We sell motion-control kits online to machine builders, and need an AC servo motor for a 220 V drive that we already stock.
Motors travel singly by parcel, and returned ones are repaired in our own workshop.

1. Output: 750 W; 2.39 N m continuous at 3000 rpm, 7.16 N m peak, 5000 rpm top speed, in 40 °C air.
2. Drive: 310 V DC link, 5.1 A continuous and 15.3 A peak per phase.
3. Machine side: 80 mm square flange, 70 h7 pilot 3 mm high, four M6 bolts on a 90 mm circle. Shaft 19 h6 for at least 25 mm, its tip 35 mm from the mounting face, with a 6 mm key and an M6 end thread.
4. Shaft loads: 245 N radial at the middle of the key, 98 N axial.
5. Space: at most 155 mm behind the mounting face, with no free room beyond that for cables. Body and cable outlets reach at most 60 mm above the shaft centre. Mass at most 3.5 kg with leads.
6. Feedback: incremental, 2500 lines with index, and rotor position at power-up, over 5 V RS-422.
7. Two leads of at least 250 mm, ending in 4-way and 9-way latched plugs of 4.2 mm pitch. Each lead withstands a 100 N pull.
8. IP65, plugs excepted, with oil splashing at the shaft.
9. The shaft end must arrive clean and unbruised. Our workshop must be able to change the shaft seal and the feedback unit with hand tools.
10. 60,000 motors a year, at a works cost of no more than 75 dollars.
11. The maker is a small-motor works with its own casting, moulding and press tools. Its press dies release one piece per stroke, and coils must be wound by machine.

---

**Torque from 5.1 A**

1. *Magnets on the rotor.* The drive's current fixes the motor constant: 2.39 / 5.1 = 0.47 N m/A. An induction rotor would spend part of that current on magnetising and heat itself, so I use neodymium magnets. A rotor 40 mm across in a 55 mm stack needs a gap shear of T / (2πr²L) = 17 kPa rated and 52 kPa at peak. The air gap is 0.5 mm.

2. *Twelve teeth, ten poles, one coil a tooth.* A distributed winding has end turns that cross each other, which costs length and copper outside the iron. Here the coils rise only about 6 mm beyond the stack.

3. *One-piece stator sheets.* A star of teeth pushed into a separate yoke is easier to wind, but its bridged slots leak magnet flux, and peak torque has none to spare. I keep slots open by 2.4 mm for a winding needle. Between finished coils its lane narrows to 1.7 mm, which leaves 0.4 mm each side of the 0.91 mm enamelled wire for the needle's wall and play. A winding trial has to prove that, or the wire must be thinner. The dies free one piece a stroke, so the rotor sheet gets its own strip and the stator's centre is scrap.

4. *Winding.* Each tooth has 30 turns of 0.85 mm wire, with four coils in series a phase, in star: 4 × 0.128 = 0.51 ohm. Current density is 5.1 / 0.567 = 9 A/mm², too much for coils in still air. Epoxy therefore fills the slots and carries heat to the housing.

5. *Holding the stator.* The stack is 0.09 mm larger than its 72 mm seat. At 200 °C the aluminium opens far enough to drop it in with 0.18 mm to spare. At 110 °C about 0.03 mm of grip remains, so the resin also keys the stator to the housing's ribs.

6. *Holding the magnets.* At 5000 rpm a 10.8 g magnet at about 18 mm radius pulls with mrω² = 53 N. Glue and a 0.3 mm aramid band hold it; the band alone would see about 5 MPa.

**Shaft loads without moving the output**

7. *Fixed bearing in front.* The bearing centres lie 11.5 and 97.3 mm behind the mounting face. With 245 N at 22.5 mm in front of it, the front bearing carries 245 × 119.8 / 85.8 = 342 N and the rear one 97 N. A 6204 is rated at about 12.8 kN. Shaft bending under it is 8330 / 785 = 11 MPa. Collar and circlip hold its inner ring; housing shoulder and front cap hold the outer. A 6201 floats at the rear against a wave washer.

8. *Rotor in from the front.* The housing lip is 42 mm wide, so the 40 mm rotor passes it, and the 32 mm rear bearing passes the 41 mm stator bore.

**Body, price and water**

9. *Flange and housing in one die casting.* A separate flange would be simpler to cast, but adds a machined joint, screws and a seal. The cost aim decides against it. The corner recesses start 39.8 mm from the axis, which just clears a 10 mm M6 head on the 90 mm circle.

10. *Seals.* Three spigots carry O-rings of 1.5 mm cord in 1.2 mm grooves, a squeeze of one fifth. The body screws lie outside them. The shaft seal's spring side faces outward, toward the oil.

**A disc that must not drift**

11. *Encoder with its own bearings.* A disc fixed straight to the motor shaft would be cheaper. But it sits 114 mm behind the fixed bearing: over 60 K, aluminium outgrows steel by 9×10⁻⁶ × 114 × 60 = 0.06 mm. The gap to the detector is only 0.25 mm. Two bonded 6800 bearings hold disc and board together, and a leaf spring stops the body from turning while it follows the shaft.

12. *Rotor position.* A tang clocks the hub to the magnets. Arc slots in the spring's feet trim the rest, 10° each way. The tang alone leaves up to 3°, or 15° electrical, which takes 3% off the peak torque. So each encoder, spares too, has a line scribed on one foot, on a jig that holds its tang and finds where its signal switches. A second line, down the shield's rim beside that foot, is scribed when the motor has been phased. The workshop sets a new encoder line to line, by eye.

**Leads with no room behind**

13. *Low outlets on top.* A 6.5 mm lead leaving the rear and bent at four diameters would end about 168 mm from the mounting face. I lead both out low on top, toward the shaft, the encoder's at 45°. A ring crimped on each jacket lies between two ribs of its cap and takes the pull.

14. *Inside.* The phases pass a window to solder posts on a ring-shaped connection board. The earth core goes through the rear shield to a lug on its rear face. The encoder lead plugs into the encoder board.

**Parcels and repairs**

15. A soft sleeve covers shaft end and key. The front cap's and encoder hub's M3 clearance holes are tapped M4, so an M4 screw jacks either piece off. The potted winding can't be repaired; I accept that for its cooling.

**Making**

- Housing, front cap, rear shield, encoder cover, encoder body: aluminium A380, die-cast with draft, fits turned, holes drilled. Flutes and dimples core out the housing's thick corners.
- Stator and rotor sheets: M400-50A, 0.5 mm, 110 of each, blanked from strip coated with bonding varnish, so they need no interlocks.
- Shaft: C45, turned, keyed, seal track hardened, fits ground between centres.
- Encoder hub: stainless 303, taper and journal turned in one chucking. Balance rings: brass, turned; brass doesn't bridge the magnets' ends.
- End insulators, outlet caps, dust ring: PBT-GF30 V0, moulded.
- Gaskets and grommets: NBR, pressed. Shaft sleeve: LDPE, moulded.
- Slot liners, wedges, separators, labels: PET film, die-cut.
- Encoder spring: 301 strip, stamped and bent. Both boards: FR4.
- Bought: bearings, seals, magnets, wire, resin, code disc, emitter, leads, plugs, screws.

**Assembly**

1. Bond the stack; add liners and insulators; wind; add wedges, separators and connection board; solder.
2. Drop the stator into the hot housing and cast the resin.
3. Build the rotor on its shaft, with both bearings.
4. Solder the power lead and fit its cap. Close the rear shield and screw down the earth lug.
5. Guide the rotor in between centres; fit the front cap with its seal.
6. Screw the encoder on the taper, hold the rotor with direct current, turn the body until its signal switches, and lock the feet. Scribe the shield's rim in line with the mark on the foot.
7. Pass the encoder lead's small inner plug through the cover, latch it on the board, and close cover and cap.
8. Fit key, sleeve and labels.

For service, the encoder comes off behind its cover and must be phased again, line to line. The shaft seal comes off with the front cap, once the key is out.

**Check against the brief**

- 2.39 N m continuous: to be tested. Estimate 2.5 N m at 5.1 A with hot magnets, winding at 104 to 115 °C.
- 7.16 N m peak: to be tested. The hot estimate is 7.2 N m, so there is practically no margin. This is the design's weakest point. If the motor falls short, its stack must grow; about 16 mm of length is free.
- 5000 rpm: to be tested. Peak line voltage with cold magnets is 0.54 × 524 × √6 / 3 = 231 V of 310 V.
- Shaft loads: met. The circlip groove sees 245 × 27 / 673 = 10 MPa, or 50 MPa with a notch factor of 5; C45 endures about 250 MPa in rotating bending. The front bearing also takes the 98 N thrust through circlip or collar, and the wave washer's 125 N: 0.56 × 342 + 1.9 × 223 = 615 N, good for about 50,000 hours at 3000 rpm. The brief sets no life.
- Machine interface: met with 10 mm socket heads; there is no room for washers under them. Pilot 69.98 mm; shaft 18.99 mm for 29.5 mm, up to a shoulder. The front cap's 38 mm boss stands 1 mm ahead of the pilot; the buyer has yet to confirm that the machines leave room for it.
- Length: met, 138.4 mm with the rear label. Height: met, 52 mm. Mass: met, about 3.0 kg.
- Feedback: missed so far. The disc carries 2500 lines, index and pole tracks, but the detector and its RS-422 circuit still have to be chosen and laid out on the encoder board; the model doesn't have them. The signals, with rotor position at power-up, are then to be tested, and the 0.25 mm gap must be checked against the detector's data sheet.
- Leads: plugs met; length met, about 300 mm. Pull to be tested; the crimp ring is rated at 150 N, but cap and screws are unproven.
- IP65 and parcel drops: to be tested.
- Hand-tool repair: met for the seal. Missed in part for the encoder: hand tools change it and the two scribed lines phase it by eye, but that can cost peak torque. The tang's 0.1 mm of play at 4.8 mm radius, and four errors of 0.1 mm at 31 mm in scribing and lining up, can add up to 1.2 + 0.7 = 1.9°, or 10° electrical. The hot peak is then 7.2 × cos 10° = 7.1 N m, just under the 7.16 N m asked. To be sure of the full peak, the workshop still needs a direct-current supply and a signal tester. This stays open: for hand tools alone, a longer stack must raise the hot peak to 7.16 / cos 10° = 7.3 N m. The angle error that the lines leave, and the peak torque it costs, have to be tested.
- Cost: not costed; parts and labour must be priced against the 75 dollars before release. The one-piece housing, moulded insulation and machine winding serve it.

design.py (build123d, millimetres) builds the pieces and their assembly, and ends with product, the parts list, where each made piece names the folder of its shop programs. Its other words: bodies: what moves as one, the first standing still; joins: how the copies of a body hold; joints: a tree, each at 0 in the pose drawn; loose: taken away before the rest moves; cables: drawn only; order: each copy with the way it comes from, and how far; show: about six seconds of the product at work; stands: false if it is held, hung or bolted down; mounted: what a wall, door or bench holds; in_place: wound, tied or threaded where it sits; yearly: how many are made in a year; spec: the ratings, loads, sizes and flows of such a product; drives: what moves each axis; tools: tool points with their payload. Part 1 of 3:

FILE: design.py
"""AC servo motor, 750 W, 80 mm frame, with keyed shaft, oil seal and 2500-line encoder.

Pieces on the motor's axis have z along the shaft, from the mounting face toward the rear, and y up.
"""
from math import atan2, cos, degrees, hypot, radians, sin, tan

from build123d import *


# Mounting face: 80 mm servo flange with four M6 bolts on a 90 circle
FRAME = 80
FLANGE_T, FLANGE_R, FLANGE_EDGE_R, FLANGE_RUN_OUT = 8, 8, 1, 15
BOLT_PCD, BOLT_D, BOLT_SEAT_D, ROOT_R = 90, 6.6, 10.4, 0.8
PILOT_D, PILOT_H = 69.98, 3  # 70 h7
AXIS_HEIGHT = FRAME / 2

# Body
HOUSING_L, SHIELD_L, COVER_L = 100.3, 7, 31
SHIELD_END = HOUSING_L + SHIELD_L
LENGTH = SHIELD_END + COVER_L
SIDE_W, SIDE_R = 53, 3.5  # the four flat sides between the corner recesses
WAIST_D, WAIST_R = 79.6, 1  # floor of the corner recesses
HOUSING_DRAFT, SHIELD_DRAFT, COVER_DRAFT = 0.55, 1, 0.9
SHIELD_INSET, COVER_INSET = 0.95, 1.05
SEAM, LEAD_IN = 0.5, 0.5
SCREW_NEAR, SCREW_FAR = 22, 35
BODY_SCREWS = [(SCREW_NEAR, SCREW_FAR), (-SCREW_FAR, SCREW_NEAR), (-SCREW_NEAR, -SCREW_FAR), (SCREW_FAR, -SCREW_NEAR)]
COVER_SCREWS = [(-x, y) for x, y in BODY_SCREWS]
M4_CLEAR, M3_CLEAR, M2_CLEAR, PIN_DRAFT = 4.5, 3.4, 2.2, 0.6
BODY_THREAD, BODY_DRILL = 10.5, 13
TAP_DRILL = {2: 1.6, 2.5: 2.05, 3: 2.5, 4: 3.3, 6: 5}
DRILL_POINT = 118

# Static seals: O-rings of 1.5 cord, squeezed a fifth
CORD, GROOVE_W, GROOVE_DEPTH = 1.5, 2, 1.2
SPIGOT_PLAY = 0.04

# Bearings: bore, outside, width (ISO 15)
FRONT_BEARING, REAR_BEARING, ENCODER_BEARING = (20, 47, 14), (12, 32, 10), (10, 19, 5)
JOURNAL_FIT, SEAT_FIT = 0.005, 0.01  # k5 on the shaft, H7 in the seat
FRONT_BEARING_Z, REAR_BEARING_Z = 4.5, 92.3
FRONT_BEARING_END = FRONT_BEARING_Z + FRONT_BEARING[2]
REAR_BEARING_END = REAR_BEARING_Z + REAR_BEARING[2]

# Inside of the housing
FRONT_WALL, ROOM_D, ROOM_DRAFT = 4.5, 69.6, 0.52
HUB_D, HUB_END, HUB_LIP_D, HUB_DRAFT = 55, 20, 42, 2.5
RIBS, RIB_T, RIB_H = 8, 3, 9
STATOR_SEAT_D, STATOR_GUIDE_D, STATOR_LEAD_IN = 72, 72.5, 1.5  # the bore is wider behind the stack, and narrows to the seat at 10 degrees
SHIELD_SPIGOT_D, SPIGOT_L = 74.5, 4.5
FLUTE_D, FLUTE_AT, FLUTE_Z = 3.8, (29, 18), 2.5  # a flute behind each thick corner evens out the casting's wall
DIMPLE_D, DIMPLE_DEPTH = 6.5, 3  # the corners' roots are cored from the mounting face

# Front cap: clamps the fixed bearing and holds the oil seal
CAP_RECESS_D, CAP_D, CAP_T = 66, 65.6, 3.5
CAP_GAP = 0.2  # under the cap's flange, so that the screws' whole force goes into the outer ring, which is 14 0/-0.12 wide
CAP_BACK = CAP_T - PILOT_H
CAP_FLOOR = CAP_BACK + CAP_GAP
CAP_BOSS_D, CAP_BOSS_H = 38, 1
CAP_SCREW_R, CAP_SCREWS, CAP_SCREW_START = 28.5, 3, 90
CAP_THREAD, CAP_DRILL, CAP_POST_D = 8, 9.5, 8
CAP_ROOM_D, CAP_LIP_D, CAP_LIP_T = 40, 25, 1.4
COUNTERSINK_D = 6.8  # ISO 10642 M3
JACK_THREAD = 4  # the cap's and the encoder hub's M3 clearance holes are tapped: M4 screws in them push the piece off
OIL_SEAL, SEAL_SET_BACK = (20, 30, 5), 0.3  # DIN 3760, its spring side outward
CAP_FRONT = -PILOT_H - CAP_BOSS_H
SEAL_FLOOR = CAP_FRONT + SEAL_SET_BACK + OIL_SEAL[2]
CAP_LIP_END = SEAL_FLOOR + CAP_LIP_T

# Rear shield
SHIELD_WALL, SHIELD_ROOM_D, SHIELD_HOLE_D = 3, 66, 16
SHIELD_FLOOR = SHIELD_END - SHIELD_WALL
SHIELD_HUB_D, SHIELD_HUB_Z, INNER_DRAFT = 39, 92, 3
COVER_SPIGOT_D, SHIELD_RIM_D = 70, 63
SHIELD_RIBS, SHIELD_POST_D, SHIELD_POST_H = 6, 8, 3.5
EARTH_R, EARTH_ANGLE = 26.5, 140
PASSAGE_D, PASSAGE_ANGLE = 7, 78  # the earth core, with its lug, passes to the shield's rear face
WAVE_WASHER, WAVES, WAVE_PRELOAD = (25, 31.5, 0.5), 3, 0.2

# Encoder cover
COVER_EDGE_R = 1.8
NOTCH_R, BODY_NOTCH_L, COVER_NOTCH_L, NOTCH_DRAFT = 4, 5.7, 4.4, 3
COVER_CORE_D, COVER_CORE_END = 5, 8.5
COVER_WALL, COVER_ROOM_D, COVER_ROOM_DRAFT, COVER_ROOM_R = 2.2, 69.2, 1.7, 2

# Shaft: end 19 h6 with key DIN 6885 6 x 6 in a P9 keyway, and thread M6
SHAFT_D, SHAFT_OUT, SHAFT_USABLE = 18.99, 35, 29.5
KEY_W, KEY_L, KEYWAY_W, KEYWAY_DEPTH = 6, 25, 5.98, 3.5
END_THREAD, END_DRILL = 20, 24
SEAL_TRACK_D = 19.9  # 20 h11: the front bearing slides over it; its square front end is the stop for the driven hub
FRONT_CENTRE_D, REAR_CENTRE_D = 6.5, 3.6  # 60 degree centres, for grinding and for guiding the rotor into the stator
CLIP_GROOVE_D, CLIP_GROOVE_W, CLIP_T = 19, 1.3, 1.2  # DIN 471
COLLAR_D, CORE_SEAT_D, NECK_D = 25, 22.05, 16
CORE_KEY_FLOOR, CORE_KEY_W, CORE_KEY_X = 9.5, 5.8, 9.8  # a tongue of each rotor sheet lies in a second keyway
TAPER, TAPER_D, TAPER_Z, TAPER_START, SHAFT_END = 1 / 10, 7.5, 106, 105.5, 113
TANG_SLOT_W, TANG_SLOT_L, TANG_SLOT_FLOOR = 3, 3.5, 3.8  # in line with the core's keyway: it clocks the encoder's hub to the magnets
STUB_THREAD, STUB_DRILL = 8, 10

# Iron: 12 open slots, 10 poles
SLOTS, POLES = 12, 10
HALF_PITCH = 180 / SLOTS
SHEET_T, SHEETS, CORE_Z = 0.5, 110, 27
CORE_L = SHEET_T * SHEETS  # both stacks are built to this height, within half a sheet
CORE_END, CORE_MID = CORE_Z + CORE_L, CORE_Z + CORE_L / 2
STATOR_D, STATOR_BORE, TOOTH_W = 72.09, 41, 6
SLOT_TOP, SLOT_FLOOR, SLOT_MOUTH, SLOT_R = 21.75, 32.3, 2.4, 0.4
STATOR_ANGLE = degrees(atan2(*FLUTE_AT))  # the first tooth faces a flute of the housing
ROTOR_D, ROTOR_BORE, ROTOR_TAB_W, ROTOR_TAB_H = 33.6, 22, 1.1, 0.8
MAGNET_W, MAGNET_T, MAGNET_CROWN_R, GLUE_LINE = 9.2, 2.85, 18, 0.05
MAGNET_END_PLAY = 0.5  # the magnets are pushed against the front ring; the rear ring goes on after them
MAGNET_L = CORE_L - MAGNET_END_PLAY
BAND_D, BAND_T = 40, 0.3
RING_D, RING_T = 38, 4

# Winding: 30 turns of 0.85 wire, needle-wound on each tooth; four coils in series, star, 0.5 ohm a phase
# With the magnets at 110 C it gives 2.5 N m at 5.1 A and 7.2 N m at 15.3 A; cold, 2.75 and 7.9.
WIRE_D, WIRE_PITCH = 0.85, 0.91
LAYER_PITCH = WIRE_PITCH * cos(radians(30))
LAYERS, OUTER_ROW = (10, 9, 7, 4), 31  # turns in each layer, nested, from the outer row inward
NEEDLE_LANE = 1.7
LINER_T, LINER_BEND_R = 0.25, 0.25
WEDGE_W, WEDGE_T = 4.6, 0.35
SEPARATOR = (66, 9.5, 0.2)
SEPARATOR_R = SLOT_FLOOR - LINER_T - SEPARATOR[1] / 2  # it stands on the liner's floor

# End insulators, one on each face of the stack
INSULATOR_D, INSULATOR_BORE, INSULATOR_T, INSULATOR_DRAFT = 69, 42, 2, 0.6
LINER_L = CORE_L + 2 * INSULATOR_T  # the liners' cuffs reach through both insulators and centre them
SADDLE_H, WIRE_BEND_R = 0.7, 1  # a rounded saddle on each arm stands above the cuffs, so that the wire's enamel meets no edge
COIL_START, COIL_END, COIL_WALL_H = 22.3, 31.5, 5.1
BOARD_SEAT, BOARD_SEAT_R, BOARD_SEAT_H = (1.6, 3), 33.5, 6.7
STATOR_KEY_D, STATOR_KEY_R = 3.8, 34  # runs in a flute of the housing and clocks the stator
PIN_D, PIN_FIT, PIN_DEPTH, PIN_R, PIN_PITCH, PIN_L = 1, 0.01, 3, 32.85, 3.4, 6.5

# Connection board and resin
LINK_BOARD_D, LINK_BOARD_BORE, LINK_BOARD_T, LINK_BOARD_Z = 69, 44.5, 1.2, CORE_END + BOARD_SEAT_H
PIN_HOLE_D, VENT_D = 1.25, 3
POST_R, POST_D, POST_HOLE_D, POST_H = 27, 1.3, 1.5, 5
POST_ANGLES = [5, 35, 65]  # U, V, W, from the first tooth
RESIN_COVER, RESIN_PLAY = 1.3, 0.03
RESIN_TOP = LINK_BOARD_Z + LINK_BOARD_T + RESIN_COVER

# Encoder
ENCODER_D, ENCODER_Z, ENCODER_PLATE_T, ENCODER_BOSS_D = 48, 114, 4, 22.6
ENCODER_LIP_D, ENCODER_LIP_Z = 17, 113
ENCODER_BEARING_GAP = 0.3  # the two bearings stand apart, so that their preload and the disc's height can be set as they are bonded
ENCODER_BOSS_END = ENCODER_Z + 2 * ENCODER_BEARING[2] + ENCODER_BEARING_GAP
ENCODER_SCREW_R, ENCODER_SCREWS, ENCODER_SCREW_START = 20, 3, 30
PILLAR_W, PILLAR_H, PILLAR_DRAFT, PILLAR_THREAD, PILLAR_DRILL = 4.8, 10, 1.5, 5.5, 6.5
DOWEL_ANGLE, DOWEL_D, DOWEL_L, DOWEL_DEPTH, DOWEL_PLAY = 12, 2, 6, 4.5, 0.05  # ISO 2338 m6 in H7, beside two of the board's screws
HUB_STEP_D, HUB_STEP_L, HUB_FLANGE_D, HUB_FLANGE_T, HUB_SPIGOT_L = 12, 0.5, 20, 1, 1.5
HUB_PLAY = 0.02  # the thin bearings slide on and are bonded under preload, so they keep their clearance
HUB_TAPER_END, HUB_SEAT_Z, HUB_COUNTERBORE_D = 114, 119, 6
TANG_PLAY, TANG_L, TANG_BORE = 0.1, 2, 8.4
DISC_D, DISC_BORE, DISC_T, TRACK_R, OPTICS_ANGLE = 33, 12.1, 1, 14.5, 180
DISC_Z = ENCODER_BOSS_END + HUB_STEP_L + HUB_FLANGE_T
DUST_RING_Z, DUST_RING_PLAY, DUST_RING_WALL, DUST_RING_DRAFT = ENCODER_Z + ENCODER_PLATE_T, 0.1, 1.4, 0.6
HOLDER_W, HOLDER_MOUTH, HOLDER_Z, HOLDER_H, HOLDER_WEB = 7.2, 1.6, 2.5, 3, 1.2
CLOCK_RIB, CLOCK_RIB_Y = (2, 1.2), 4.3  # two ribs of the dust ring straddle a pillar
EMITTER_D, EMITTER_H, EMITTER_RIM, EMITTER_LENS = 4.7, 4.2, (5.4, 0.5), (3.9, 0.8)  # TO-46 can
EMITTER_LEG_R, EMITTER_LEG_PITCH, EMITTER_LEG = 19, 2.54, 0.45
ENCODER_BOARD_Z, ENCODER_BOARD_BORE, BOARD_T = DUST_RING_Z + PILLAR_H, 7, 1.6
SOCKET, SOCKET_Y, SOCKET_PITCH, WAYS = (14.5, 4.1, 4.3), 13, 1.25, 9  # JST GH, side entry
SPRING_T, SPRING_D, SPRING_BORE, SPRING_ARM_W, SPRING_BEND_R = 0.3, 36, 24, 8, 1.2
SPRING_SCREW_R, SPRING_PAD_W, SPRING_GAP = 15, 5.6, 1.5  # the ring touches the encoder's body on two pads only
SPRING_LEG_X, SPRING_FOOT_X, SPRING_FOOT_R, SPRING_TIP, SPRING_FOOT_W = 22.5, 24.2, 27.5, 30.8, 16.5
PHASING = 10  # degrees each way in the feet's slots
MARK_ANGLE, MARK_L, MARK_W, MARK_DEPTH = 10, 1.2, 0.2, 0.05  # lines scribed on one foot and down the shield's rim beside it, each drawn at its middle place

# Outlet caps; their z is up and their x along the motor
CABLE_D, CABLE_H = 6.5, 6
OUTLET_WALL, OUTLET_DRAFT, OUTLET_R, OUTLET_EDGE_R = 1.5, 3.5, 2, 0.6
OUTLET_RECESS_R, OUTLET_SCREW_Y, OUTLET_SCREW_SEAT = 3.2, 8.3, 9.8
OUTLET_COLUMN_R, OUTLET_STOP_D, GASKET_T, GASKET_GAP = 4.3, 5.2, 1.5, 1.2
POWER_CAP, POWER_CAP_Z, POWER_SEAT = (26, 23.5, 13.2), 85.3, 38.8
POWER_CAP_SCREWS = [(1, OUTLET_SCREW_Y), (1, -OUTLET_SCREW_Y)]
POWER_NOSE = ((-POWER_CAP[0] / 2, 0), 0)  # where the lead leaves, and the way it points inward
WINDOW, WINDOW_X = (4, 9.5, 1.8), 8.2
ENCODER_CAP, ENCODER_CAP_Z, ENCODER_SEAT = (17, 23.5, 12.4), 129.5, 38.2
ENCODER_CAP_SCREWS = [(5, -OUTLET_SCREW_Y), (-5, OUTLET_SCREW_Y)]
ENCODER_NOSE, NOSE_W = ((-7.7, -8.7), 45), 12
COVER_SLOT, COVER_SLOT_AT, COVER_SLOT_DEPTH = (6.5, 14, 2.6), (2, 2), 9  # the board's plug passes through
OUTLET_THREAD, OUTLET_DRILL = 5, 5.8  # blind, so that no water follows the screws
OUTLET_BOSS, OUTLET_BOSS_Y, OUTLET_BOSS_L = (7, 12, 3), 35.8, 16
BUSH_WALL, POWER_BUSH_L, ENCODER_BUSH_L = 0.8, 3, 5  # each gasket lines the wires' hole
SEAT_MARGIN, SEAT_R = 0.5, 3
GROMMET_W, GROMMET_L, GROMMET_SQUEEZE, GROMMET_ROOM, MOUTH_W, TONGUE_H = 9, 5, 0.3, 0.4, 6.7, 3
CRIMP_AF, CRIMP_L, CRIMP_PLAY, ANCHOR_RIB_T = 8, 3, 0.1, 1.2  # a ring crimped on each jacket lies between two ribs of its cap
CRIMP_X = OUTLET_WALL + GROMMET_L + GROMMET_ROOM + ANCHOR_RIB_T + CRIMP_PLAY
ANCHOR_END = CRIMP_X + CRIMP_L + CRIMP_PLAY + ANCHOR_RIB_T

# Labels and shipping sleeve
LABEL_T, LABEL_R = 0.1, 1
RATING_LABEL, RATING_LABEL_Z, CAUTION_LABEL = (52, 28), 73.7, (41, 24)
SLEEVE_L, SLEEVE_WALL, SLEEVE_DRAFT, SLEEVE_OUT = 29, 1, 0.6, 36
SLEEVE_PLAY, SLEEVE_RIB_R, SLEEVE_RIB_L, SLEEVE_GRIP = 0.2, 0.7, 12, 0.2  # three ribs grip the shaft

# Plugs: 4.2 mm grid, latched
PLUG_PITCH, TOWER_W, TOWER_L, PLUG_L = 4.2, 3.7, 9, 11
SHELL, SHELL_NECK, SHELL_SCREW_X = (19, 18, 20), 12.5, 6
POWER_PLUG_AT, ENCODER_PLUG_AT = (22, 70), (-28, 104)


def slope(angle):
    return tan(radians(angle))


def polar(radius, angle):
    return radius * cos(radians(angle)), radius * sin(radians(angle))


def taper_r(z):
    """Radius of the encoder's 1:10 taper."""
    return (TAPER_D - (z - TAPER_Z) * TAPER) / 2


def half_section(points):
    """A sketch of (radius, z) corners to revolve about z."""
    with BuildSketch(Plane.XZ) as sketch:
        Polygon(*points, align=None)
    return sketch.sketch


def drilled(size, thread, depth):
    """Half section of a blind tapped hole that goes down from z = 0."""
    core = TAP_DRILL[size] / 2
    return half_section([(0, 0), (size / 2, 0), (size / 2, -thread), (core, -thread), (core, -depth), (0, -depth - core / slope(DRILL_POINT / 2))])


def tapped_hole(size, thread, depth):
    with BuildPart() as hole:
        revolve(drilled(size, thread, depth), Axis.Z)
    return hole.part


def reamed_hole(d, depth):
    """Reamed to depth from z = 0 down, with its pilot drilled a little further."""
    pilot, end = round(d - 0.2, 1) / 2, -depth - 1
    with BuildPart() as hole:
        revolve(half_section([(0, 0), (d / 2 + 0.2, 0), (d / 2, -0.2), (d / 2, -depth), (pilot, -depth), (pilot, end), (0, end - pilot / slope(DRILL_POINT / 2))]), Axis.Z)
    return hole.part


def groove(diameter, z):
    """Corners of an O-ring groove round a spigot, centred on z, going toward the rear."""
    r, floor = (diameter - SPIGOT_PLAY) / 2, diameter / 2 - GROOVE_DEPTH
    return [(r, z - GROOVE_W / 2), (floor, z - GROOVE_W / 2), (floor, z + GROOVE_W / 2), (r, z + GROOVE_W / 2)]


def body_outline(z, inset):
    """The body's section: four flat sides with a recess for the mounting bolt at each corner."""
    with BuildSketch(Plane.XY.offset(z)) as sketch:
        for turn in (0, 90):
            RectangleRounded(FRAME - 2 * inset, SIDE_W - 2 * inset, SIDE_R - inset, rotation=turn)
        Circle(WAIST_D / 2 - inset)
        fillet([v for v in sketch.vertices() if abs(Vector(v).length - (WAIST_D / 2 - inset)) < 0.01], WAIST_R)
    return sketch.sketch


# Castings

PILOT_PROFILE = [(CAP_RECESS_D / 2, CAP_FLOOR), (CAP_RECESS_D / 2, -PILOT_H), (PILOT_D / 2 - LEAD_IN, -PILOT_H), (PILOT_D / 2, LEAD_IN - PILOT_H), (PILOT_D / 2, 0)]
FRONT_SEAT_R = (FRONT_BEARING[1] + SEAT_FIT) / 2
FRONT_SEAT_PROFILE = [(FRONT_SEAT_R + LEAD_IN, CAP_FLOOR), (FRONT_SEAT_R, CAP_FLOOR + 1.5 * LEAD_IN), (FRONT_SEAT_R, FRONT_BEARING_END), (HUB_LIP_D / 2, FRONT_BEARING_END), (HUB_LIP_D / 2, HUB_END)]
SPIGOT_FLOOR = HOUSING_L - SPIGOT_L - LEAD_IN
STATOR_SEAT_PROFILE = [(SHIELD_SPIGOT_D / 2 + LEAD_IN, HOUSING_L), (SHIELD_SPIGOT_D / 2, HOUSING_L - 2 * LEAD_IN), (SHIELD_SPIGOT_D / 2, SPIGOT_FLOOR + LEAD_IN / 2), (STATOR_GUIDE_D / 2, SPIGOT_FLOOR - 1),
                       (STATOR_GUIDE_D / 2, CORE_END + STATOR_LEAD_IN), (STATOR_SEAT_D / 2, CORE_END), (STATOR_SEAT_D / 2, CORE_Z), (ROOM_D / 2, CORE_Z)]
CAP_HOLES = [polar(CAP_SCREW_R, CAP_SCREW_START + k * 360 / CAP_SCREWS) for k in range(CAP_SCREWS)]


def flange(depth):
    with BuildPart() as plate:
        with BuildSketch():
            RectangleRounded(FRAME, FRAME, FLANGE_R)
        extrude(amount=depth, taper=HOUSING_DRAFT)
    return plate.part


def ear_plate():
    """The flange's rear face. Its edge is rounded at the four ears, and the blend runs out toward the body's sides."""
    ear = FRAME / 2 - FLANGE_R
    corners = [polar(radius, angle + turn) for turn in range(0, 360, 90) for radius, angle in ((ear * (1 + slope(FLANGE_RUN_OUT)), 0), (hypot(ear, ear), 45))]
    with BuildPart() as plate:
        with BuildSketch():
            Polygon(*corners, align=None)
            offset(amount=FLANGE_R + 0.05)
        extrude(amount=FLANGE_T)
        fillet(plate.faces().sort_by(Axis.Z)[-1].edges(), FLANGE_EDGE_R)
    return plate.part


def housing_skin():
    """Body and flange; the blend at their root is cleared for the heads of the mounting bolts."""
    with BuildPart() as skin:
        extrude(body_outline(0, 0), HOUSING_L, taper=HOUSING_DRAFT)
        chamfer(skin.faces().sort_by(Axis.Z)[-1].edges(), SEAM)
        add(ear_plate())
        fillet(skin.faces().filter_by(Plane.XY).sort_by(Axis.Z)[1].inner_wires()[0].edges(), ROOT_R)
        add(flange(HOUSING_L + 1), mode=Mode.INTERSECT)
        with BuildSketch(Plane.XY.offset(FLANGE_T)):
            with PolarLocations(BOLT_PCD / 2, 4, 45):
                Circle(BOLT_SEAT_D / 2)
        extrude(amount=ROOT_R, mode=Mode.SUBTRACT)
    return skin.part


def housing_room(play=0):
    """The cored inside of the housing, round the bearing hub with its ribs and screw posts."""
    depth, hub_h = HOUSING_L + 1 - FRONT_WALL, HUB_END - FRONT_WALL
    floor, hub_r, wall_r = FRONT_WALL + play, HUB_D / 2 + play, ROOM_D / 2 - play
    with BuildPart() as room:
        revolve(half_section([(0, floor + hub_h), (hub_r - hub_h * slope(HUB_DRAFT), floor + hub_h), (hub_r, floor), (wall_r, floor),
                              (wall_r + depth * slope(ROOM_DRAFT), floor + depth), (0, floor + depth)]), Axis.Z)
        fillet(room.edges().filter_by(GeomType.CIRCLE).group_by(Axis.Z)[0], 1)
        with BuildSketch(Plane.XY.offset(FLUTE_Z + play)):
            for x, y in (FLUTE_AT, FLUTE_AT[::-1]):
                with GridLocations(2 * x, 2 * y, 2, 2):
                    Circle(FLUTE_D / 2 - play)
        extrude(amount=FRONT_WALL + depth - FLUTE_Z, taper=-ROOM_DRAFT)
        with BuildSketch(Plane.XY.offset(floor)):
            with PolarLocations((HUB_D + ROOM_D) / 4, RIBS):
                Rectangle(12, RIB_T + 2 * play)
        extrude(amount=RIB_H, taper=INNER_DRAFT, mode=Mode.SUBTRACT)
        with BuildSketch(Plane.XY.offset(floor)):
            with PolarLocations(CAP_SCREW_R, CAP_SCREWS, CAP_SCREW_START):
                Circle(CAP_POST_D / 2 + play)
        extrude(amount=RIB_H, taper=INNER_DRAFT, mode=Mode.SUBTRACT)
    return room.part


def dimples():
    with BuildPart() as cores:
        with BuildSketch(Plane.XY.offset(-1)):
            with Locations(BODY_SCREWS + COVER_SCREWS):
                Circle(DIMPLE_D / 2)
        extrude(amount=DIMPLE_DEPTH + 1, taper=INNER_DRAFT)
        fillet(cores.edges().group_by(Axis.Z)[-1], 1)
    return cores.part


def outlet_plane(z, seat):
    """The face on top of the body that an outlet cap stands on."""
    return Plane(origin=(0, seat, z), x_dir=(0, 0, 1), z_dir=(0, 1, 0))


def make_housing():
    with BuildPart() as housing:
        add(housing_skin())
        revolve(half_section(PILOT_PROFILE), Axis.Z)
        add([housing_room(), dimples()], mode=Mode.SUBTRACT)
        revolve(half_section([(0, -PILOT_H), *PILOT_PROFILE[1::-1], *FRONT_SEAT_PROFILE, (0, HUB_END)]), Axis.Z, mode=Mode.SUBTRACT)
        revolve(half_section([(0, HOUSING_L), *STATOR_SEAT_PROFILE, (0, CORE_Z)]), Axis.Z, mode=Mode.SUBTRACT)
        with Locations(Plane.XY.reverse()):
            with PolarLocations(BOLT_PCD / 2, 4, 45):
                CounterSinkHole(BOLT_D / 2, BOLT_D / 2 + LEAD_IN, FLANGE_T, 90)
        with Locations([(x, y, CAP_FLOOR) for x, y in CAP_HOLES]):
            add(tapped_hole(3, CAP_THREAD, CAP_DRILL), rotation=(180, 0, 0), mode=Mode.SUBTRACT)
        with Locations([(x, y, HOUSING_L) for x, y in BODY_SCREWS + COVER_SCREWS]):
            add(tapped_hole(4, BODY_THREAD, BODY_DRILL), mode=Mode.SUBTRACT)
        seat = outlet_plane(POWER_CAP_Z, POWER_SEAT)
        with BuildSketch(seat):
            RectangleRounded(POWER_CAP[0] + 2 * SEAT_MARGIN, POWER_CAP[1] + 2 * SEAT_MARGIN, SEAT_R)
        extrude(amount=1, mode=Mode.SUBTRACT)
        with BuildSketch(seat):
            with Locations((WINDOW_X, 0)):
                RectangleRounded(*WINDOW)
            with Locations(POWER_CAP_SCREWS):
                Circle(3 / 2)
        extrude(amount=-6, mode=Mode.SUBTRACT)
    return housing.part


FRONT_RING_Z = FRONT_BEARING_Z - GROOVE_W / 2 - 0.8
CAP_SPIGOT_R = (FRONT_BEARING[1] - SPIGOT_PLAY) / 2
CAP_FRONT_PROFILE = [(OIL_SEAL[1] / 2 + 0.3, CAP_FRONT), (CAP_BOSS_D / 2 - 0.3, CAP_FRONT), (CAP_BOSS_D / 2, CAP_FRONT + 0.3), (CAP_BOSS_D / 2, -PILOT_H), (CAP_D / 2, -PILOT_H)]
CAP_REAR_PROFILE = [(CAP_D / 2, CAP_BACK), (CAP_SPIGOT_R, CAP_BACK), *groove(FRONT_BEARING[1], FRONT_RING_Z), (CAP_SPIGOT_R, FRONT_BEARING_Z - 0.3), (CAP_SPIGOT_R - 0.3, FRONT_BEARING_Z), (CAP_ROOM_D / 2, FRONT_BEARING_Z)]
CAP_BORE_PROFILE = [(CAP_LIP_D / 2, CAP_LIP_END), (CAP_LIP_D / 2, SEAL_FLOOR), (OIL_SEAL[1] / 2, SEAL_FLOOR), (OIL_SEAL[1] / 2, CAP_FRONT + 1.5 * LEAD_IN)]


def make_front_cap():
    with BuildPart() as cap:
        revolve(half_section([*CAP_FRONT_PROFILE, *CAP_REAR_PROFILE, (CAP_ROOM_D / 2 - LEAD_IN, CAP_LIP_END), *CAP_BORE_PROFILE]), Axis.Z)
        with PolarLocations(CAP_SCREW_R, CAP_SCREWS, CAP_SCREW_START):
            with Locations(Plane.XY.offset(-PILOT_H).reverse()):
                CounterSinkHole(JACK_THREAD / 2, COUNTERSINK_D / 2, CAP_T, 90)
    return cap.part


SHIELD_RING_Z, COVER_RING_Z = HOUSING_L - SPIGOT_L / 2, SHIELD_END + SPIGOT_L / 2
SHIELD_SPIGOT_R, COVER_SPIGOT_R = (SHIELD_SPIGOT_D - SPIGOT_PLAY) / 2, (COVER_SPIGOT_D - SPIGOT_PLAY) / 2
SHIELD_FRONT, SHIELD_BACK = HOUSING_L - SPIGOT_L, SHIELD_END + SPIGOT_L
SHIELD_SPIGOT_PROFILE = [(SHIELD_ROOM_D / 2, SHIELD_FRONT), (SHIELD_SPIGOT_R - LEAD_IN, SHIELD_FRONT), (SHIELD_SPIGOT_R, SHIELD_FRONT + LEAD_IN), *groove(SHIELD_SPIGOT_D, SHIELD_RING_Z), (SHIELD_SPIGOT_R, HOUSING_L)]
COVER_SPIGOT_PROFILE = [(COVER_SPIGOT_R, SHIELD_END), *groove(COVER_SPIGOT_D, COVER_RING_Z), (COVER_SPIGOT_R, SHIELD_BACK - LEAD_IN), (COVER_SPIGOT_R - LEAD_IN, SHIELD_BACK), (SHIELD_RIM_D / 2 + LEAD_IN, SHIELD_BACK)]
REAR_SEAT_R = (REAR_BEARING[1] + 2 * SEAT_FIT) / 2
REAR_SEAT_PROFILE = [(REAR_SEAT_R + LEAD_IN, SHIELD_HUB_Z), (REAR_SEAT_R, SHIELD_HUB_Z + LEAD_IN), (REAR_SEAT_R, SHIELD_FLOOR), (SHIELD_HOLE_D / 2, SHIELD_FLOOR), (SHIELD_HOLE_D / 2, SHIELD_END)]
CREEP_RING_Z = REAR_BEARING_Z + REAR_BEARING[2] / 2  # an O-ring in the seat lets the floating ring slide but not creep round
CREEP_GROOVE_R = REAR_BEARING[1] / 2 + GROOVE_DEPTH
SPRING_FEET = [(SPRING_FOOT_R, 0), (-SPRING_FOOT_R, 0)]
EARTH_AT, PASSAGE_AT = polar(EARTH_R, EARTH_ANGLE), polar(EARTH_R, PASSAGE_ANGLE)


def shield_plate():
    """The shield between its joint faces, with the bearing hub, its ribs and the screw posts."""
    depth, hub_h = SHIELD_FLOOR - SHIELD_FRONT, SHIELD_FLOOR - SHIELD_HUB_Z
    with BuildPart() as plate:
        extrude(body_outline(HOUSING_L, SHIELD_INSET), SHIELD_L, taper=SHIELD_DRAFT)
        chamfer(plate.faces().sort_by(Axis.Z)[-1].edges(), SEAM)
        revolve(half_section([(0, SHIELD_FRONT), (SHIELD_ROOM_D / 2, SHIELD_FRONT), (SHIELD_ROOM_D / 2 - depth * slope(INNER_DRAFT), SHIELD_FLOOR), (0, SHIELD_FLOOR)]), Axis.Z, mode=Mode.SUBTRACT)
        revolve(half_section([(0, SHIELD_HUB_Z), (SHIELD_HUB_D / 2, SHIELD_HUB_Z), (SHIELD_HUB_D / 2 + hub_h * slope(INNER_DRAFT), SHIELD_FLOOR), (0, SHIELD_FLOOR)]), Axis.Z)
        fillet(plate.edges().filter_by(GeomType.CIRCLE).filter_by_position(Axis.Z, SHIELD_FLOOR - 0.01, SHIELD_FLOOR + 0.01), 1)
        with BuildSketch(Plane.XY.offset(SHIELD_FLOOR)):
            with PolarLocations((SHIELD_HUB_D + SHIELD_ROOM_D) / 4, SHIELD_RIBS):
                Rectangle(16, RIB_T)
        extrude(amount=-SHIELD_POST_H, taper=INNER_DRAFT)
        with BuildSketch(Plane.XY.offset(SHIELD_FLOOR)):
            with Locations(*SPRING_FEET, EARTH_AT):
                Circle(SHIELD_POST_D / 2)
        extrude(amount=-SHIELD_POST_H, taper=INNER_DRAFT)
    return plate.part


def make_rear_shield():
    with BuildPart() as shield:
        add(shield_plate())
        revolve(half_section([*SHIELD_SPIGOT_PROFILE, (SHIELD_ROOM_D / 2 - SPIGOT_L * slope(INNER_DRAFT), HOUSING_L)]), Axis.Z)
        revolve(half_section([*COVER_SPIGOT_PROFILE, (SHIELD_RIM_D / 2, SHIELD_END)]), Axis.Z)
        revolve(half_section([(0, SHIELD_HUB_Z), *REAR_SEAT_PROFILE, (0, SHIELD_END)]), Axis.Z, mode=Mode.SUBTRACT)
        with Locations((0, 0, CREEP_RING_Z)):
            Cylinder(CREEP_GROOVE_R, GROOVE_W, mode=Mode.SUBTRACT)
        with Locations([(x, y, SHIELD_END) for x, y in BODY_SCREWS + COVER_SCREWS]):
            Hole(M4_CLEAR / 2, SHIELD_L)
        with Locations((*PASSAGE_AT, SHIELD_END)):
            CounterSinkHole(PASSAGE_D / 2, PASSAGE_D / 2 + LEAD_IN, SHIELD_L, 90)
        with Locations(Rot(Z=MARK_ANGLE) * Pos((SHIELD_RIM_D + LEAD_IN) / 2, 0, COVER_RING_Z) * Rot(Y=degrees(atan2(LEAD_IN, SPIGOT_L)))):
            Box(2 * MARK_DEPTH, MARK_W, SPIGOT_L - LEAD_IN, mode=Mode.SUBTRACT)
        with Locations([(x, y, SHIELD_END) for x, y in (*SPRING_FEET, EARTH_AT)]):
            Hole(3 / 2, SHIELD_L)
    return shield.part


COVER_SEAT_PROFILE = [(COVER_SPIGOT_D / 2 + LEAD_IN, SHIELD_END), (COVER_SPIGOT_D / 2, SHIELD_END + 2 * LEAD_IN), (COVER_SPIGOT_D / 2, SHIELD_BACK + LEAD_IN), (COVER_ROOM_D / 2 - 1, SHIELD_BACK + LEAD_IN)]


def corner_notches(plane, screws):
    """Room for four screw heads, each open toward its corner of the body."""
    reach = 4 * NOTCH_R
    with BuildSketch(plane) as sketch:
        with Locations([(x + (reach / 2 - NOTCH_R) * x / abs(x), y + (reach / 2 - NOTCH_R) * y / abs(y)) for x, y in screws]):
            RectangleRounded(reach, reach, NOTCH_R)
    return sketch.sketch


def cover_skin():
    with BuildPart() as skin:
        extrude(body_outline(SHIELD_END, COVER_INSET), COVER_L, taper=COVER_DRAFT)
        fillet(skin.faces().sort_by(Axis.Z)[-1].edges(), COVER_EDGE_R)
        extrude(corner_notches(Plane.XY.offset(LENGTH - COVER_NOTCH_L), COVER_SCREWS), COVER_NOTCH_L, taper=-NOTCH_DRAFT, mode=Mode.SUBTRACT)
    return skin.part


def cover_room():
    """What is cored from the open side: the encoder's room round two screw bosses, the notches over the body screws, and the thick corners behind them."""
    depth = COVER_L - COVER_WALL
    with BuildPart() as room:
        revolve(half_section([(0, SHIELD_END), (COVER_ROOM_D / 2, SHIELD_END), (COVER_ROOM_D / 2 - depth * slope(COVER_ROOM_DRAFT), SHIELD_END + depth), (0, SHIELD_END + depth)]), Axis.Z)
        fillet(room.edges().filter_by(GeomType.CIRCLE).sort_by(Axis.Z)[-1], COVER_ROOM_R)
        with BuildSketch(Plane.XY.offset(SHIELD_END + depth)):
            with Locations([(y, OUTLET_BOSS_Y) for x, y in ENCODER_CAP_SCREWS]):
                RectangleRounded(*OUTLET_BOSS)
        extrude(amount=-OUTLET_BOSS_L, taper=COVER_ROOM_DRAFT, mode=Mode.SUBTRACT)
        extrude(corner_notches(Plane.XY.offset(SHIELD_END + BODY_NOTCH_L), BODY_SCREWS), -BODY_NOTCH_L, taper=-NOTCH_DRAFT)
        with BuildSketch(Plane.XY.offset(SHIELD_END + BODY_NOTCH_L)):
            with Locations(BODY_SCREWS):
                Circle(COVER_CORE_D / 2)
        extrude(amount=COVER_L - BODY_NOTCH_L - COVER_CORE_END, taper=COVER_ROOM_DRAFT)
    return room.part


ENCODER_SEAT_SIZE = (ENCODER_CAP[0] + 8, ENCODER_CAP[1] + 4, SEAT_R)


def make_encoder_cover():
    with BuildPart() as cover:
        add(cover_skin())
        add(cover_room(), mode=Mode.SUBTRACT)
        revolve(half_section([(0, SHIELD_END), *COVER_SEAT_PROFILE, (0, SHIELD_BACK + LEAD_IN)]), Axis.Z, mode=Mode.SUBTRACT)
        with Locations([(x, y, LENGTH) for x, y in COVER_SCREWS]):
            Hole(M4_CLEAR / 2, COVER_L)
        seat = outlet_plane(ENCODER_CAP_Z, ENCODER_SEAT)
        with BuildSketch(seat):
            RectangleRounded(*ENCODER_SEAT_SIZE)
        extrude(amount=1, mode=Mode.SUBTRACT)
        with BuildSketch(seat):
            with Locations(COVER_SLOT_AT):
                RectangleRounded(*COVER_SLOT)
        extrude(amount=-COVER_SLOT_DEPTH, mode=Mode.SUBTRACT)
        with Locations(seat):
            with Locations(ENCODER_CAP_SCREWS):
                add(tapped_hole(3, OUTLET_THREAD, OUTLET_DRILL), mode=Mode.SUBTRACT)
    return cover.part


# Outlets

def nose_place(nose):
    (x, y), angle = nose
    return Location((x, y, 0), angle)


def power_cap_outline(z=0, inset=0):
    with BuildSketch(Plane.XY.offset(z)) as sketch:
        RectangleRounded(POWER_CAP[0] - 2 * inset, POWER_CAP[1] - 2 * inset, OUTLET_R - inset / 3)
    return sketch.sketch


def encoder_cap_outline(z=0, inset=0):
    with BuildSketch(Plane.XY.offset(z)) as sketch:
        RectangleRounded(ENCODER_CAP[0] - 2 * inset, ENCODER_CAP[1] - 2 * inset, OUTLET_R - inset / 3)
        if not inset:
            with Locations(nose_place(ENCODER_NOSE)):
                Rectangle(NOSE_W, NOSE_W, align=(Align.MIN, Align.CENTER))
                Rectangle(NOSE_W, 2 * NOSE_W, align=(Align.MAX, Align.CENTER), mode=Mode.SUBTRACT)
    return sketch.sketch


def side_slots(z, screws, radius, open_ends=False):
    """A slot from each cap screw out through the cap's side; with open_ends, through its corner."""
    with BuildSketch(Plane.XY.offset(z)) as sketch:
        for x, y in screws:
            out = radius if open_ends else 0
            with Locations((x + out * x / abs(x), y + radius * y / abs(y))):
                RectangleRounded(2 * (radius + out) + 0.02, 4 * radius, radius)
    return sketch.sketch


def arch(width, at, foot=0):
    """An arch round the lead, across x at that distance behind the nose."""
    with BuildSketch(Plane.YZ.offset(at)) as sketch:
        with BuildLine():
            lean = CABLE_H * slope(1)
            Polyline((-width / 2, CABLE_H), (-width / 2 - lean, foot), (width / 2 + lean, foot), (width / 2, CABLE_H))
            ThreePointArc((width / 2, CABLE_H), (0, CABLE_H + width / 2), (-width / 2, CABLE_H))
        make_face()
    return sketch.sketch


def outlet_skin(outline, height, screws):
    with BuildPart() as skin:
        extrude(outline(GASKET_GAP), height - GASKET_GAP, taper=OUTLET_DRAFT)
        fillet(skin.faces().sort_by(Axis.Z)[-1].edges(), OUTLET_EDGE_R)
        extrude(side_slots(OUTLET_SCREW_SEAT, screws, OUTLET_RECESS_R), height, taper=-1, mode=Mode.SUBTRACT)
    return skin.part


def outlet_room(outline, height, screws, nose):
    """Under a cap: the wires' room between the screw columns, the lead's mouth, the grommet's pocket, and the crimp ring's between its two ribs."""
    with BuildPart() as pocket:
        extrude(arch(MOUTH_W, -1), ANCHOR_END + 2)
        extrude(arch(GROMMET_W, OUTLET_WALL), GROMMET_L + GROMMET_ROOM)
        with BuildSketch():
            with Locations((CRIMP_X + CRIMP_L / 2, 0)):
                Rectangle(CRIMP_L + 4 * CRIMP_PLAY, CRIMP_AF + 4 * CRIMP_PLAY)
        extrude(amount=CABLE_H + CRIMP_AF / 2 + 3 * CRIMP_PLAY, taper=PIN_DRAFT)
    with BuildPart() as room:
        extrude(outline(GASKET_GAP, OUTLET_WALL), height - OUTLET_WALL - GASKET_GAP, taper=OUTLET_DRAFT)
        extrude(side_slots(GASKET_GAP, screws, OUTLET_COLUMN_R, len({x for x, y in screws}) > 1), height, taper=-1, mode=Mode.SUBTRACT)
        with BuildSketch():
            with Locations(nose_place(nose)):
                Rectangle(ANCHOR_END, GROMMET_W + 2 * OUTLET_WALL, align=(Align.MIN, Align.CENTER))
        extrude(amount=height, taper=-1, mode=Mode.SUBTRACT)
        with Locations(nose_place(nose)):
            add(pocket.part)
    return room.part


def outlet_cap(outline, height, screws, nose):
    with BuildPart() as cap:
        add(outlet_skin(outline, height, screws))
        add(outlet_room(outline, height, screws, nose), mode=Mode.SUBTRACT)
        with Locations(screws):
            Cylinder(OUTLET_STOP_D / 2, GASKET_GAP, align=(Align.CENTER, Align.CENTER, Align.MIN))
        with BuildSketch():
            with Locations(screws):
                Circle(M3_CLEAR / 2 + 0.1)
        extrude(amount=height, taper=PIN_DRAFT, mode=Mode.SUBTRACT)
    return cap.part


def make_power_cap():
    return outlet_cap(power_cap_outline, POWER_CAP[2], POWER_CAP_SCREWS, POWER_NOSE)


def make_encoder_cap():
    return outlet_cap(encoder_cap_outline, ENCODER_CAP[2], ENCODER_CAP_SCREWS, ENCODER_NOSE)


def gasket(outline, screws, open_ends, at, hole, bush_l):
    """A flat gasket, notched round the cap's stops, with a bush that lines the wires' hole."""
    with BuildPart() as rubber:
        with BuildSketch():
            add(outline())
            add(side_slots(0, screws, OUTLET_STOP_D / 2 + 0.1, open_ends), mode=Mode.SUBTRACT)
        extrude(amount=GASKET_T)
        with BuildSketch():
            with Locations(at):
                RectangleRounded(*hole)
        extrude(amount=-bush_l)
        with BuildSketch():
            with Locations(at):
                RectangleRounded(hole[0] - 2 * BUSH_WALL, hole[1] - 2 * BUSH_WALL, hole[2] - BUSH_WALL)
        extrude(amount=bush_l, both=True, mode=Mode.SUBTRACT)
    return rubber.part


def make_power_gasket():
    return gasket(power_cap_outline, POWER_CAP_SCREWS, False, (WINDOW_X, 0), WINDOW, POWER_BUSH_L)


def make_encoder_gasket():
    return gasket(encoder_cap_outline, ENCODER_CAP_SCREWS, True, COVER_SLOT_AT, COVER_SLOT, ENCODER_BUSH_L)


def make_grommet():
    with BuildPart() as grommet:
        extrude(arch(GROMMET_W + 2 * GROMMET_SQUEEZE, OUTLET_WALL, GASKET_T), GROMMET_L)
        with Locations((OUTLET_WALL, 0, GASKET_T)):
            Box(OUTLET_WALL - 0.3, MOUTH_W, TONGUE_H, align=(Align.MAX, Align.CENTER, Align.MIN))
        with BuildSketch(Plane.YZ):
            with Locations((0, CABLE_H)):
                Circle(CABLE_D / 2)
        extrude(amount=OUTLET_WALL + GROMMET_L, mode=Mode.SUBTRACT)
    return grommet.part


def make_crimp_ring():
    # Crimped to a hexagon, it sinks 0.3 into the jacket all round; the bore is drawn at the jacket's size
    with BuildPart() as crimp:
        with BuildSketch(Plane.YZ.offset(CRIMP_X)):
            with Locations((0, CABLE_H)):
                RegularPolygon(CRIMP_AF / 2, 6, major_radius=False, rotation=30)
                Circle(CRIMP_AF / 2 + 0.2, mode=Mode.INTERSECT)
                Circle(CABLE_D / 2, mode=Mode.SUBTRACT)
        extrude(amount=CRIMP_L)
    return crimp.part


# Stator
# Stator and rotor sheets are non-oriented electrical steel M400-50A (EN 10106). Its bonding varnish insulates them, and bonds them into stacks as they leave the die.

def slot_side(x, inset=0):
    """Half the width of a slot that lies along x."""
    return x * slope(HALF_PITCH) - (TOOTH_W / 2 + inset) / cos(radians(HALF_PITCH))


def slot_corners(inset=0):
    top, floor = SLOT_TOP + inset, SLOT_FLOOR - inset
    return [(top, -slot_side(top, inset)), (floor, -slot_side(floor, inset)), (floor, slot_side(floor, inset)), (top, slot_side(top, inset))]


def slotted_ring(outside, bore, mouth):
    with BuildSketch() as slot:
        Polygon(*slot_corners(), align=None)
        fillet(slot.vertices().filter_by(lambda v: abs(v.Y) > mouth / 2), SLOT_R)
        with Locations((SLOT_TOP, 0)):
            Rectangle(SLOT_TOP - bore / 2 + 1, mouth, align=(Align.MAX, Align.CENTER))
    with BuildSketch() as sketch:
        Circle(outside / 2)
        Circle(bore / 2, mode=Mode.SUBTRACT)
        with PolarLocations(0, SLOTS, HALF_PITCH):
            add(slot.sketch, mode=Mode.SUBTRACT)
    return sketch.sketch


def make_stator_sheet():
    with BuildPart() as sheet:
        extrude(slotted_ring(STATOR_D, STATOR_BORE, SLOT_MOUTH), SHEET_T)
    return sheet.part


def liner_path():
    """The middle of the film: from one lip, round the slot, to the other."""
    corners = slot_corners(LINER_T / 2)
    return [(corners[0][0], -SLOT_MOUTH / 2), *corners, (corners[0][0], SLOT_MOUTH / 2)]


def make_slot_liner():
    with BuildPart() as liner:
        with BuildSketch():
            with BuildLine():
                FilletPolyline(*liner_path(), radius=LINER_BEND_R + LINER_T / 2)
            trace(line_width=LINER_T)
        extrude(amount=LINER_L / 2, both=True)
    return liner.part


def film_strip(length, width, thickness):
    with BuildPart() as strip:
        with BuildSketch():
            RectangleRounded(length, width, 1)
        extrude(amount=thickness)
    return strip.part


def make_slot_wedge():
    return film_strip(LINER_L, WEDGE_W, WEDGE_T)


def make_phase_separator():
    return film_strip(*SEPARATOR)


TOOTH_ANGLES = [k * 360 / SLOTS for k in range(SLOTS)]
TOOTH_PINS = [(PIN_R, PIN_PITCH / 2), (PIN_R, -PIN_PITCH / 2)]  # start and end of the wire
COIL_PINS = [[tuple(Vector(pin).rotate(Axis.Z, a))[:2] for pin in TOOTH_PINS] for a in TOOTH_ANGLES]
PINS = [pin for pair in COIL_PINS for pin in pair]
POSTS = [polar(POST_R, a) for a in POST_ANGLES]
VENTS = [polar(POST_R, a + HALF_PITCH) for a in TOOTH_ANGLES]
BARREL_W, BARREL_L = TOOTH_W + 2 * LINER_T, LINER_L + 2 * SADDLE_H


def insulator_walls():
    """What stands on the insulator's floor: a wall at each end of each coil, the board's seats and the key."""
    rise = COIL_WALL_H - INSULATOR_T
    with BuildPart() as walls:
        with BuildSketch(Plane.XY.offset(INSULATOR_T)):
            with PolarLocations(INSULATOR_D / 4, SLOTS):
                Rectangle(INSULATOR_D / 2 + 1, TOOTH_W)
            Circle(INSULATOR_D / 2, mode=Mode.INTERSECT)
            Circle(INSULATOR_BORE / 2, mode=Mode.SUBTRACT)
            with PolarLocations((COIL_START + COIL_END) / 2, SLOTS):
                Rectangle(COIL_END - COIL_START, TOOTH_W + 1, mode=Mode.SUBTRACT)
        extrude(amount=rise)
        with BuildSketch(Plane.XY.offset(INSULATOR_T)):
            with PolarLocations(BOARD_SEAT_R, SLOTS, HALF_PITCH):
                Rectangle(*BOARD_SEAT)
        extrude(amount=BOARD_SEAT_H - INSULATOR_T, taper=INSULATOR_DRAFT)
        with Locations((STATOR_KEY_R, 0)):
            Cylinder(STATOR_KEY_D / 2, INSULATOR_T, align=(Align.CENTER, Align.CENTER, Align.MIN))
    return walls.part


def wire_saddle():
    """The crown of an arm. Its rounded edges run out on the faces of the liners beside it."""
    height = INSULATOR_T + SADDLE_H
    with BuildPart() as saddle:
        with BuildSketch(Plane.YZ.offset(COIL_START)):
            RectangleRounded(BARREL_W, height, WIRE_BEND_R, align=(Align.CENTER, Align.MIN))
            Rectangle(TOOTH_W, height, align=(Align.CENTER, Align.MIN), mode=Mode.INTERSECT)
        extrude(amount=COIL_END - COIL_START)
    return saddle.part


def make_end_insulator():
    """An arm covers the end of each tooth; its outer wall holds the two pins that the wire is wrapped on."""
    with BuildPart() as insulator:
        with BuildSketch():
            with PolarLocations(INSULATOR_D / 4, SLOTS):
                Rectangle(INSULATOR_D / 2, TOOTH_W)
            Circle(SLOT_FLOOR, mode=Mode.INTERSECT)
            add(slotted_ring(INSULATOR_D, 2 * COIL_END, SLOT_MOUTH))
            Circle(INSULATOR_BORE / 2, mode=Mode.SUBTRACT)
        extrude(amount=INSULATOR_T)
        add(insulator_walls())
        with PolarLocations(0, SLOTS):
            add(wire_saddle())
        with Locations([(x, y, COIL_WALL_H) for x, y in PINS]):
            Hole((PIN_D - PIN_FIT) / 2, PIN_DEPTH)
    return insulator.part


def make_coil_pin():
    # The barbs that hold its foot in the insulator are left off
    with BuildPart() as pin:
        Cylinder(PIN_D / 2, PIN_L, align=(Align.CENTER, Align.CENTER, Align.MIN))
        chamfer(pin.edges().filter_by(GeomType.CIRCLE), PIN_D / 4)
    return pin.part


COIL_BUILD = WIRE_PITCH + (len(LAYERS) - 1) * LAYER_PITCH

WRAP_Z, WRAP_H, WRAP_D = CORE_L / 2 + COIL_WALL_H, WIRE_PITCH, PIN_D + 2 * WIRE_D


def make_coil():
    # The turns are one body, and the wraps on its two pins are plain rings
    with BuildPart() as coil:
        with BuildSketch():
            for layer, turns in enumerate(LAYERS):
                with Locations((OUTER_ROW - (layer % 2 + turns - 1) * WIRE_PITCH / 2, BARREL_W / 2)):
                    middle = WIRE_PITCH / 2 + layer * LAYER_PITCH
                    Rectangle((turns - 0.4) * WIRE_PITCH, middle, align=(Align.CENTER, Align.MIN))
                    with Locations((0, middle)):
                        with GridLocations(WIRE_PITCH, 0, turns, 1):
                            Circle(WIRE_D / 2)
        with BuildLine(Plane.YZ.offset(OUTER_ROW)) as barrel:
            y, z = BARREL_W / 2 + WIRE_PITCH / 2, BARREL_L / 2 + WIRE_PITCH / 2
            FilletPolyline((y, 0), (y, z), (-y, z), (-y, 0), radius=WIRE_PITCH / 2 + WIRE_BEND_R)
        sweep(path=barrel.wire())
        mirror(about=Plane.XY)
        with BuildSketch(Plane.YZ.offset(OUTER_ROW - WIRE_PITCH)):
            with Locations([(y, WRAP_Z + WRAP_H / 2) for x, y in TOOTH_PINS]):
                Circle(WIRE_D / 2 - 0.02)
        extrude(amount=PIN_R - OUTER_ROW + WIRE_PITCH)
        with Locations([(x, y, WRAP_Z + WRAP_H / 2) for x, y in TOOTH_PINS]):
            Cylinder(WRAP_D / 2, WRAP_H)
            Cylinder(PIN_D / 2, WRAP_H, mode=Mode.SUBTRACT)
    return coil.part


ON_TOOTH = [Pos(Z=CORE_MID) * Rot(Z=a) for a in TOOTH_ANGLES]
IN_SLOT = [tooth * Rot(Z=HALF_PITCH) for tooth in ON_TOOTH]
ON_ENDS = [Pos(Z=CORE_Z) * Rot(X=180), Pos(Z=CORE_END)]
WEDGE_PLACE = Plane(origin=(SLOT_TOP + LINER_T, 0, 0), x_dir=(0, 0, 1), z_dir=(1, 0, 0)).location
SEPARATOR_PLACE = Plane(origin=(SEPARATOR_R, -SEPARATOR[2] / 2, 0), x_dir=(0, 0, 1), z_dir=(0, 1, 0)).location
PIN_Z, LINK_BOARD_BACK = CORE_END + COIL_WALL_H - PIN_DEPTH, LINK_BOARD_Z + LINK_BOARD_T


def link_board(pin_holes=True):
    with BuildPart() as board:
        with BuildSketch():
            Circle(LINK_BOARD_D / 2)
            Circle(LINK_BOARD_BORE / 2, mode=Mode.SUBTRACT)
            for holes, d in ((VENTS, VENT_D), (PINS, PIN_HOLE_D), (POSTS, POST_HOLE_D))[:3 if pin_holes else 1]:
                with Locations(holes):
                    Circle(d / 2, mode=Mode.SUBTRACT)
        extrude(amount=LINK_BOARD_T)
    return board.part


def make_connection_board():
    """It drops on the 24 pins down to the insulator's seats; the resin rises round it and through its vents."""
    return link_board()


def make_phase_post():
    with BuildPart() as post:
        revolve(half_section([(0, -LINK_BOARD_T), (POST_D / 2, -LINK_BOARD_T), (POST_D / 2, 0), (POST_D, 0), (POST_D, 0.6), (POST_D / 2, 0.6),
                              (POST_D / 2, POST_H - 0.5), (POST_D * 0.8, POST_H - 0.5), (POST_D * 0.8, POST_H), (0, POST_H)]), Axis.Z)
    return post.part


def wound_stator():
    """What the iron, its insulation and the coils keep free of resin, which fills the slots' mouths and the needle's lanes."""
    lane_start, lane_end = SLOT_TOP + LINER_T + WEDGE_T, SLOT_FLOOR - LINER_T
    with BuildPart() as stator:
        with Locations((0, 0, CORE_MID)):
            Cylinder(STATOR_D / 2, CORE_L)
            Cylinder(INSULATOR_D / 2, LINER_L)
        with BuildSketch(Plane.XY.offset(CORE_MID)):
            with PolarLocations(0, SLOTS):
                corners = [(x, x * slope(HALF_PITCH) - NEEDLE_LANE / 2 / cos(radians(HALF_PITCH))) for x in (COIL_START, COIL_END)]
                Polygon(*[(x, -y) for x, y in corners], *corners[::-1], align=None)
        extrude(amount=BARREL_L / 2 + COIL_BUILD, both=True)
        with BuildSketch(Plane.XY.offset(CORE_MID)):
            with PolarLocations(SLOT_TOP + LINER_T, SLOTS, HALF_PITCH):
                Rectangle(SLOT_MOUTH, SLOT_MOUTH, align=(Align.MAX, Align.CENTER))
            with PolarLocations(lane_start, SLOTS, HALF_PITCH):
                Rectangle(lane_end - lane_start, NEEDLE_LANE - 0.1, align=(Align.MIN, Align.CENTER))
        extrude(amount=LINER_L / 2, both=True, mode=Mode.SUBTRACT)
    return stator.part


def make_encapsulation():
    """Cast under vacuum in the upright housing, round a mandrel that draws out to the front, with plugs in the window and the power cap's screw holes.
    It fills the slots, covers the connection board and all its joints, leads the coils' heat to the wall and keys the stator to the ribs."""
    clocked, seat_r, guide_r = Rot(Z=STATOR_ANGLE), STATOR_SEAT_D / 2 - RESIN_PLAY, STATOR_GUIDE_D / 2 - RESIN_PLAY
    with BuildPart() as resin:
        add(housing_room(RESIN_PLAY))
        split(bisect_by=Plane.XY.offset(CORE_Z), keep=Keep.BOTTOM)
        revolve(half_section([(0, CORE_Z), (seat_r, CORE_Z), (seat_r, CORE_END), (guide_r, CORE_END + STATOR_LEAD_IN), (guide_r, RESIN_TOP), (0, RESIN_TOP)]), Axis.Z)
        Hole(STATOR_BORE / 2, HOUSING_L)
        with Locations(clocked):
            add(wound_stator(), mode=Mode.SUBTRACT)
        with Locations([clocked * end for end in ON_ENDS]):
            add(insulator_walls(), mode=Mode.SUBTRACT)
        with Locations([clocked * slot * SEPARATOR_PLACE for slot in IN_SLOT]):
            Box(*SEPARATOR, align=(Align.CENTER, Align.CENTER, Align.MIN), mode=Mode.SUBTRACT)
        with Locations([clocked * tooth * Pos((COIL_END + PIN_R + WRAP_D / 2 - 0.5) / 2, 0, WRAP_Z) for tooth in ON_TOOTH]):
            Box(PIN_R + WRAP_D / 2 - COIL_END + 0.6, PIN_PITCH + WRAP_D + 0.1, WRAP_H + 0.1, align=(Align.CENTER, Align.CENTER, Align.MIN), mode=Mode.SUBTRACT)
        with Locations(clocked * Pos(Z=LINK_BOARD_Z)):
            add(link_board(False), mode=Mode.SUBTRACT)
        with Locations([clocked * Pos(x, y, PIN_Z + PIN_L) for x, y in PINS]):
            Cylinder(PIN_D / 2, PIN_L - PIN_DEPTH, align=(Align.CENTER, Align.CENTER, Align.MAX), mode=Mode.SUBTRACT)
        with Locations([clocked * Pos(x, y, LINK_BOARD_BACK) for x, y in POSTS]):
            add(make_phase_post(), mode=Mode.SUBTRACT)
        with BuildSketch(outlet_plane(POWER_CAP_Z, POWER_SEAT)):
            with Locations(POWER_CAP_SCREWS):
                Circle(3 / 2 + RESIN_PLAY)
        extrude(amount=-OUTLET_THREAD, mode=Mode.SUBTRACT)
    return resin.part


# Rotor

FRONT_JOURNAL_R, REAR_JOURNAL_R = (FRONT_BEARING[0] + JOURNAL_FIT) / 2, (REAR_BEARING[0] + JOURNAL_FIT) / 2
STEP_Z, COLLAR_END, CORE_SEAT_END = SHAFT_USABLE - SHAFT_OUT, CORE_Z - RING_T, CORE_END + RING_T + 1
SHAFT_FRONT_PROFILE = [(SHAFT_D / 2 - 1, -SHAFT_OUT), (SHAFT_D / 2, 1 - SHAFT_OUT), (SHAFT_D / 2, STEP_Z), (SEAL_TRACK_D / 2, STEP_Z), (SEAL_TRACK_D / 2, FRONT_BEARING_Z),
                       (FRONT_JOURNAL_R, FRONT_BEARING_Z + LEAD_IN), (FRONT_JOURNAL_R, FRONT_BEARING_END), (COLLAR_D / 2, FRONT_BEARING_END), (COLLAR_D / 2, COLLAR_END)]
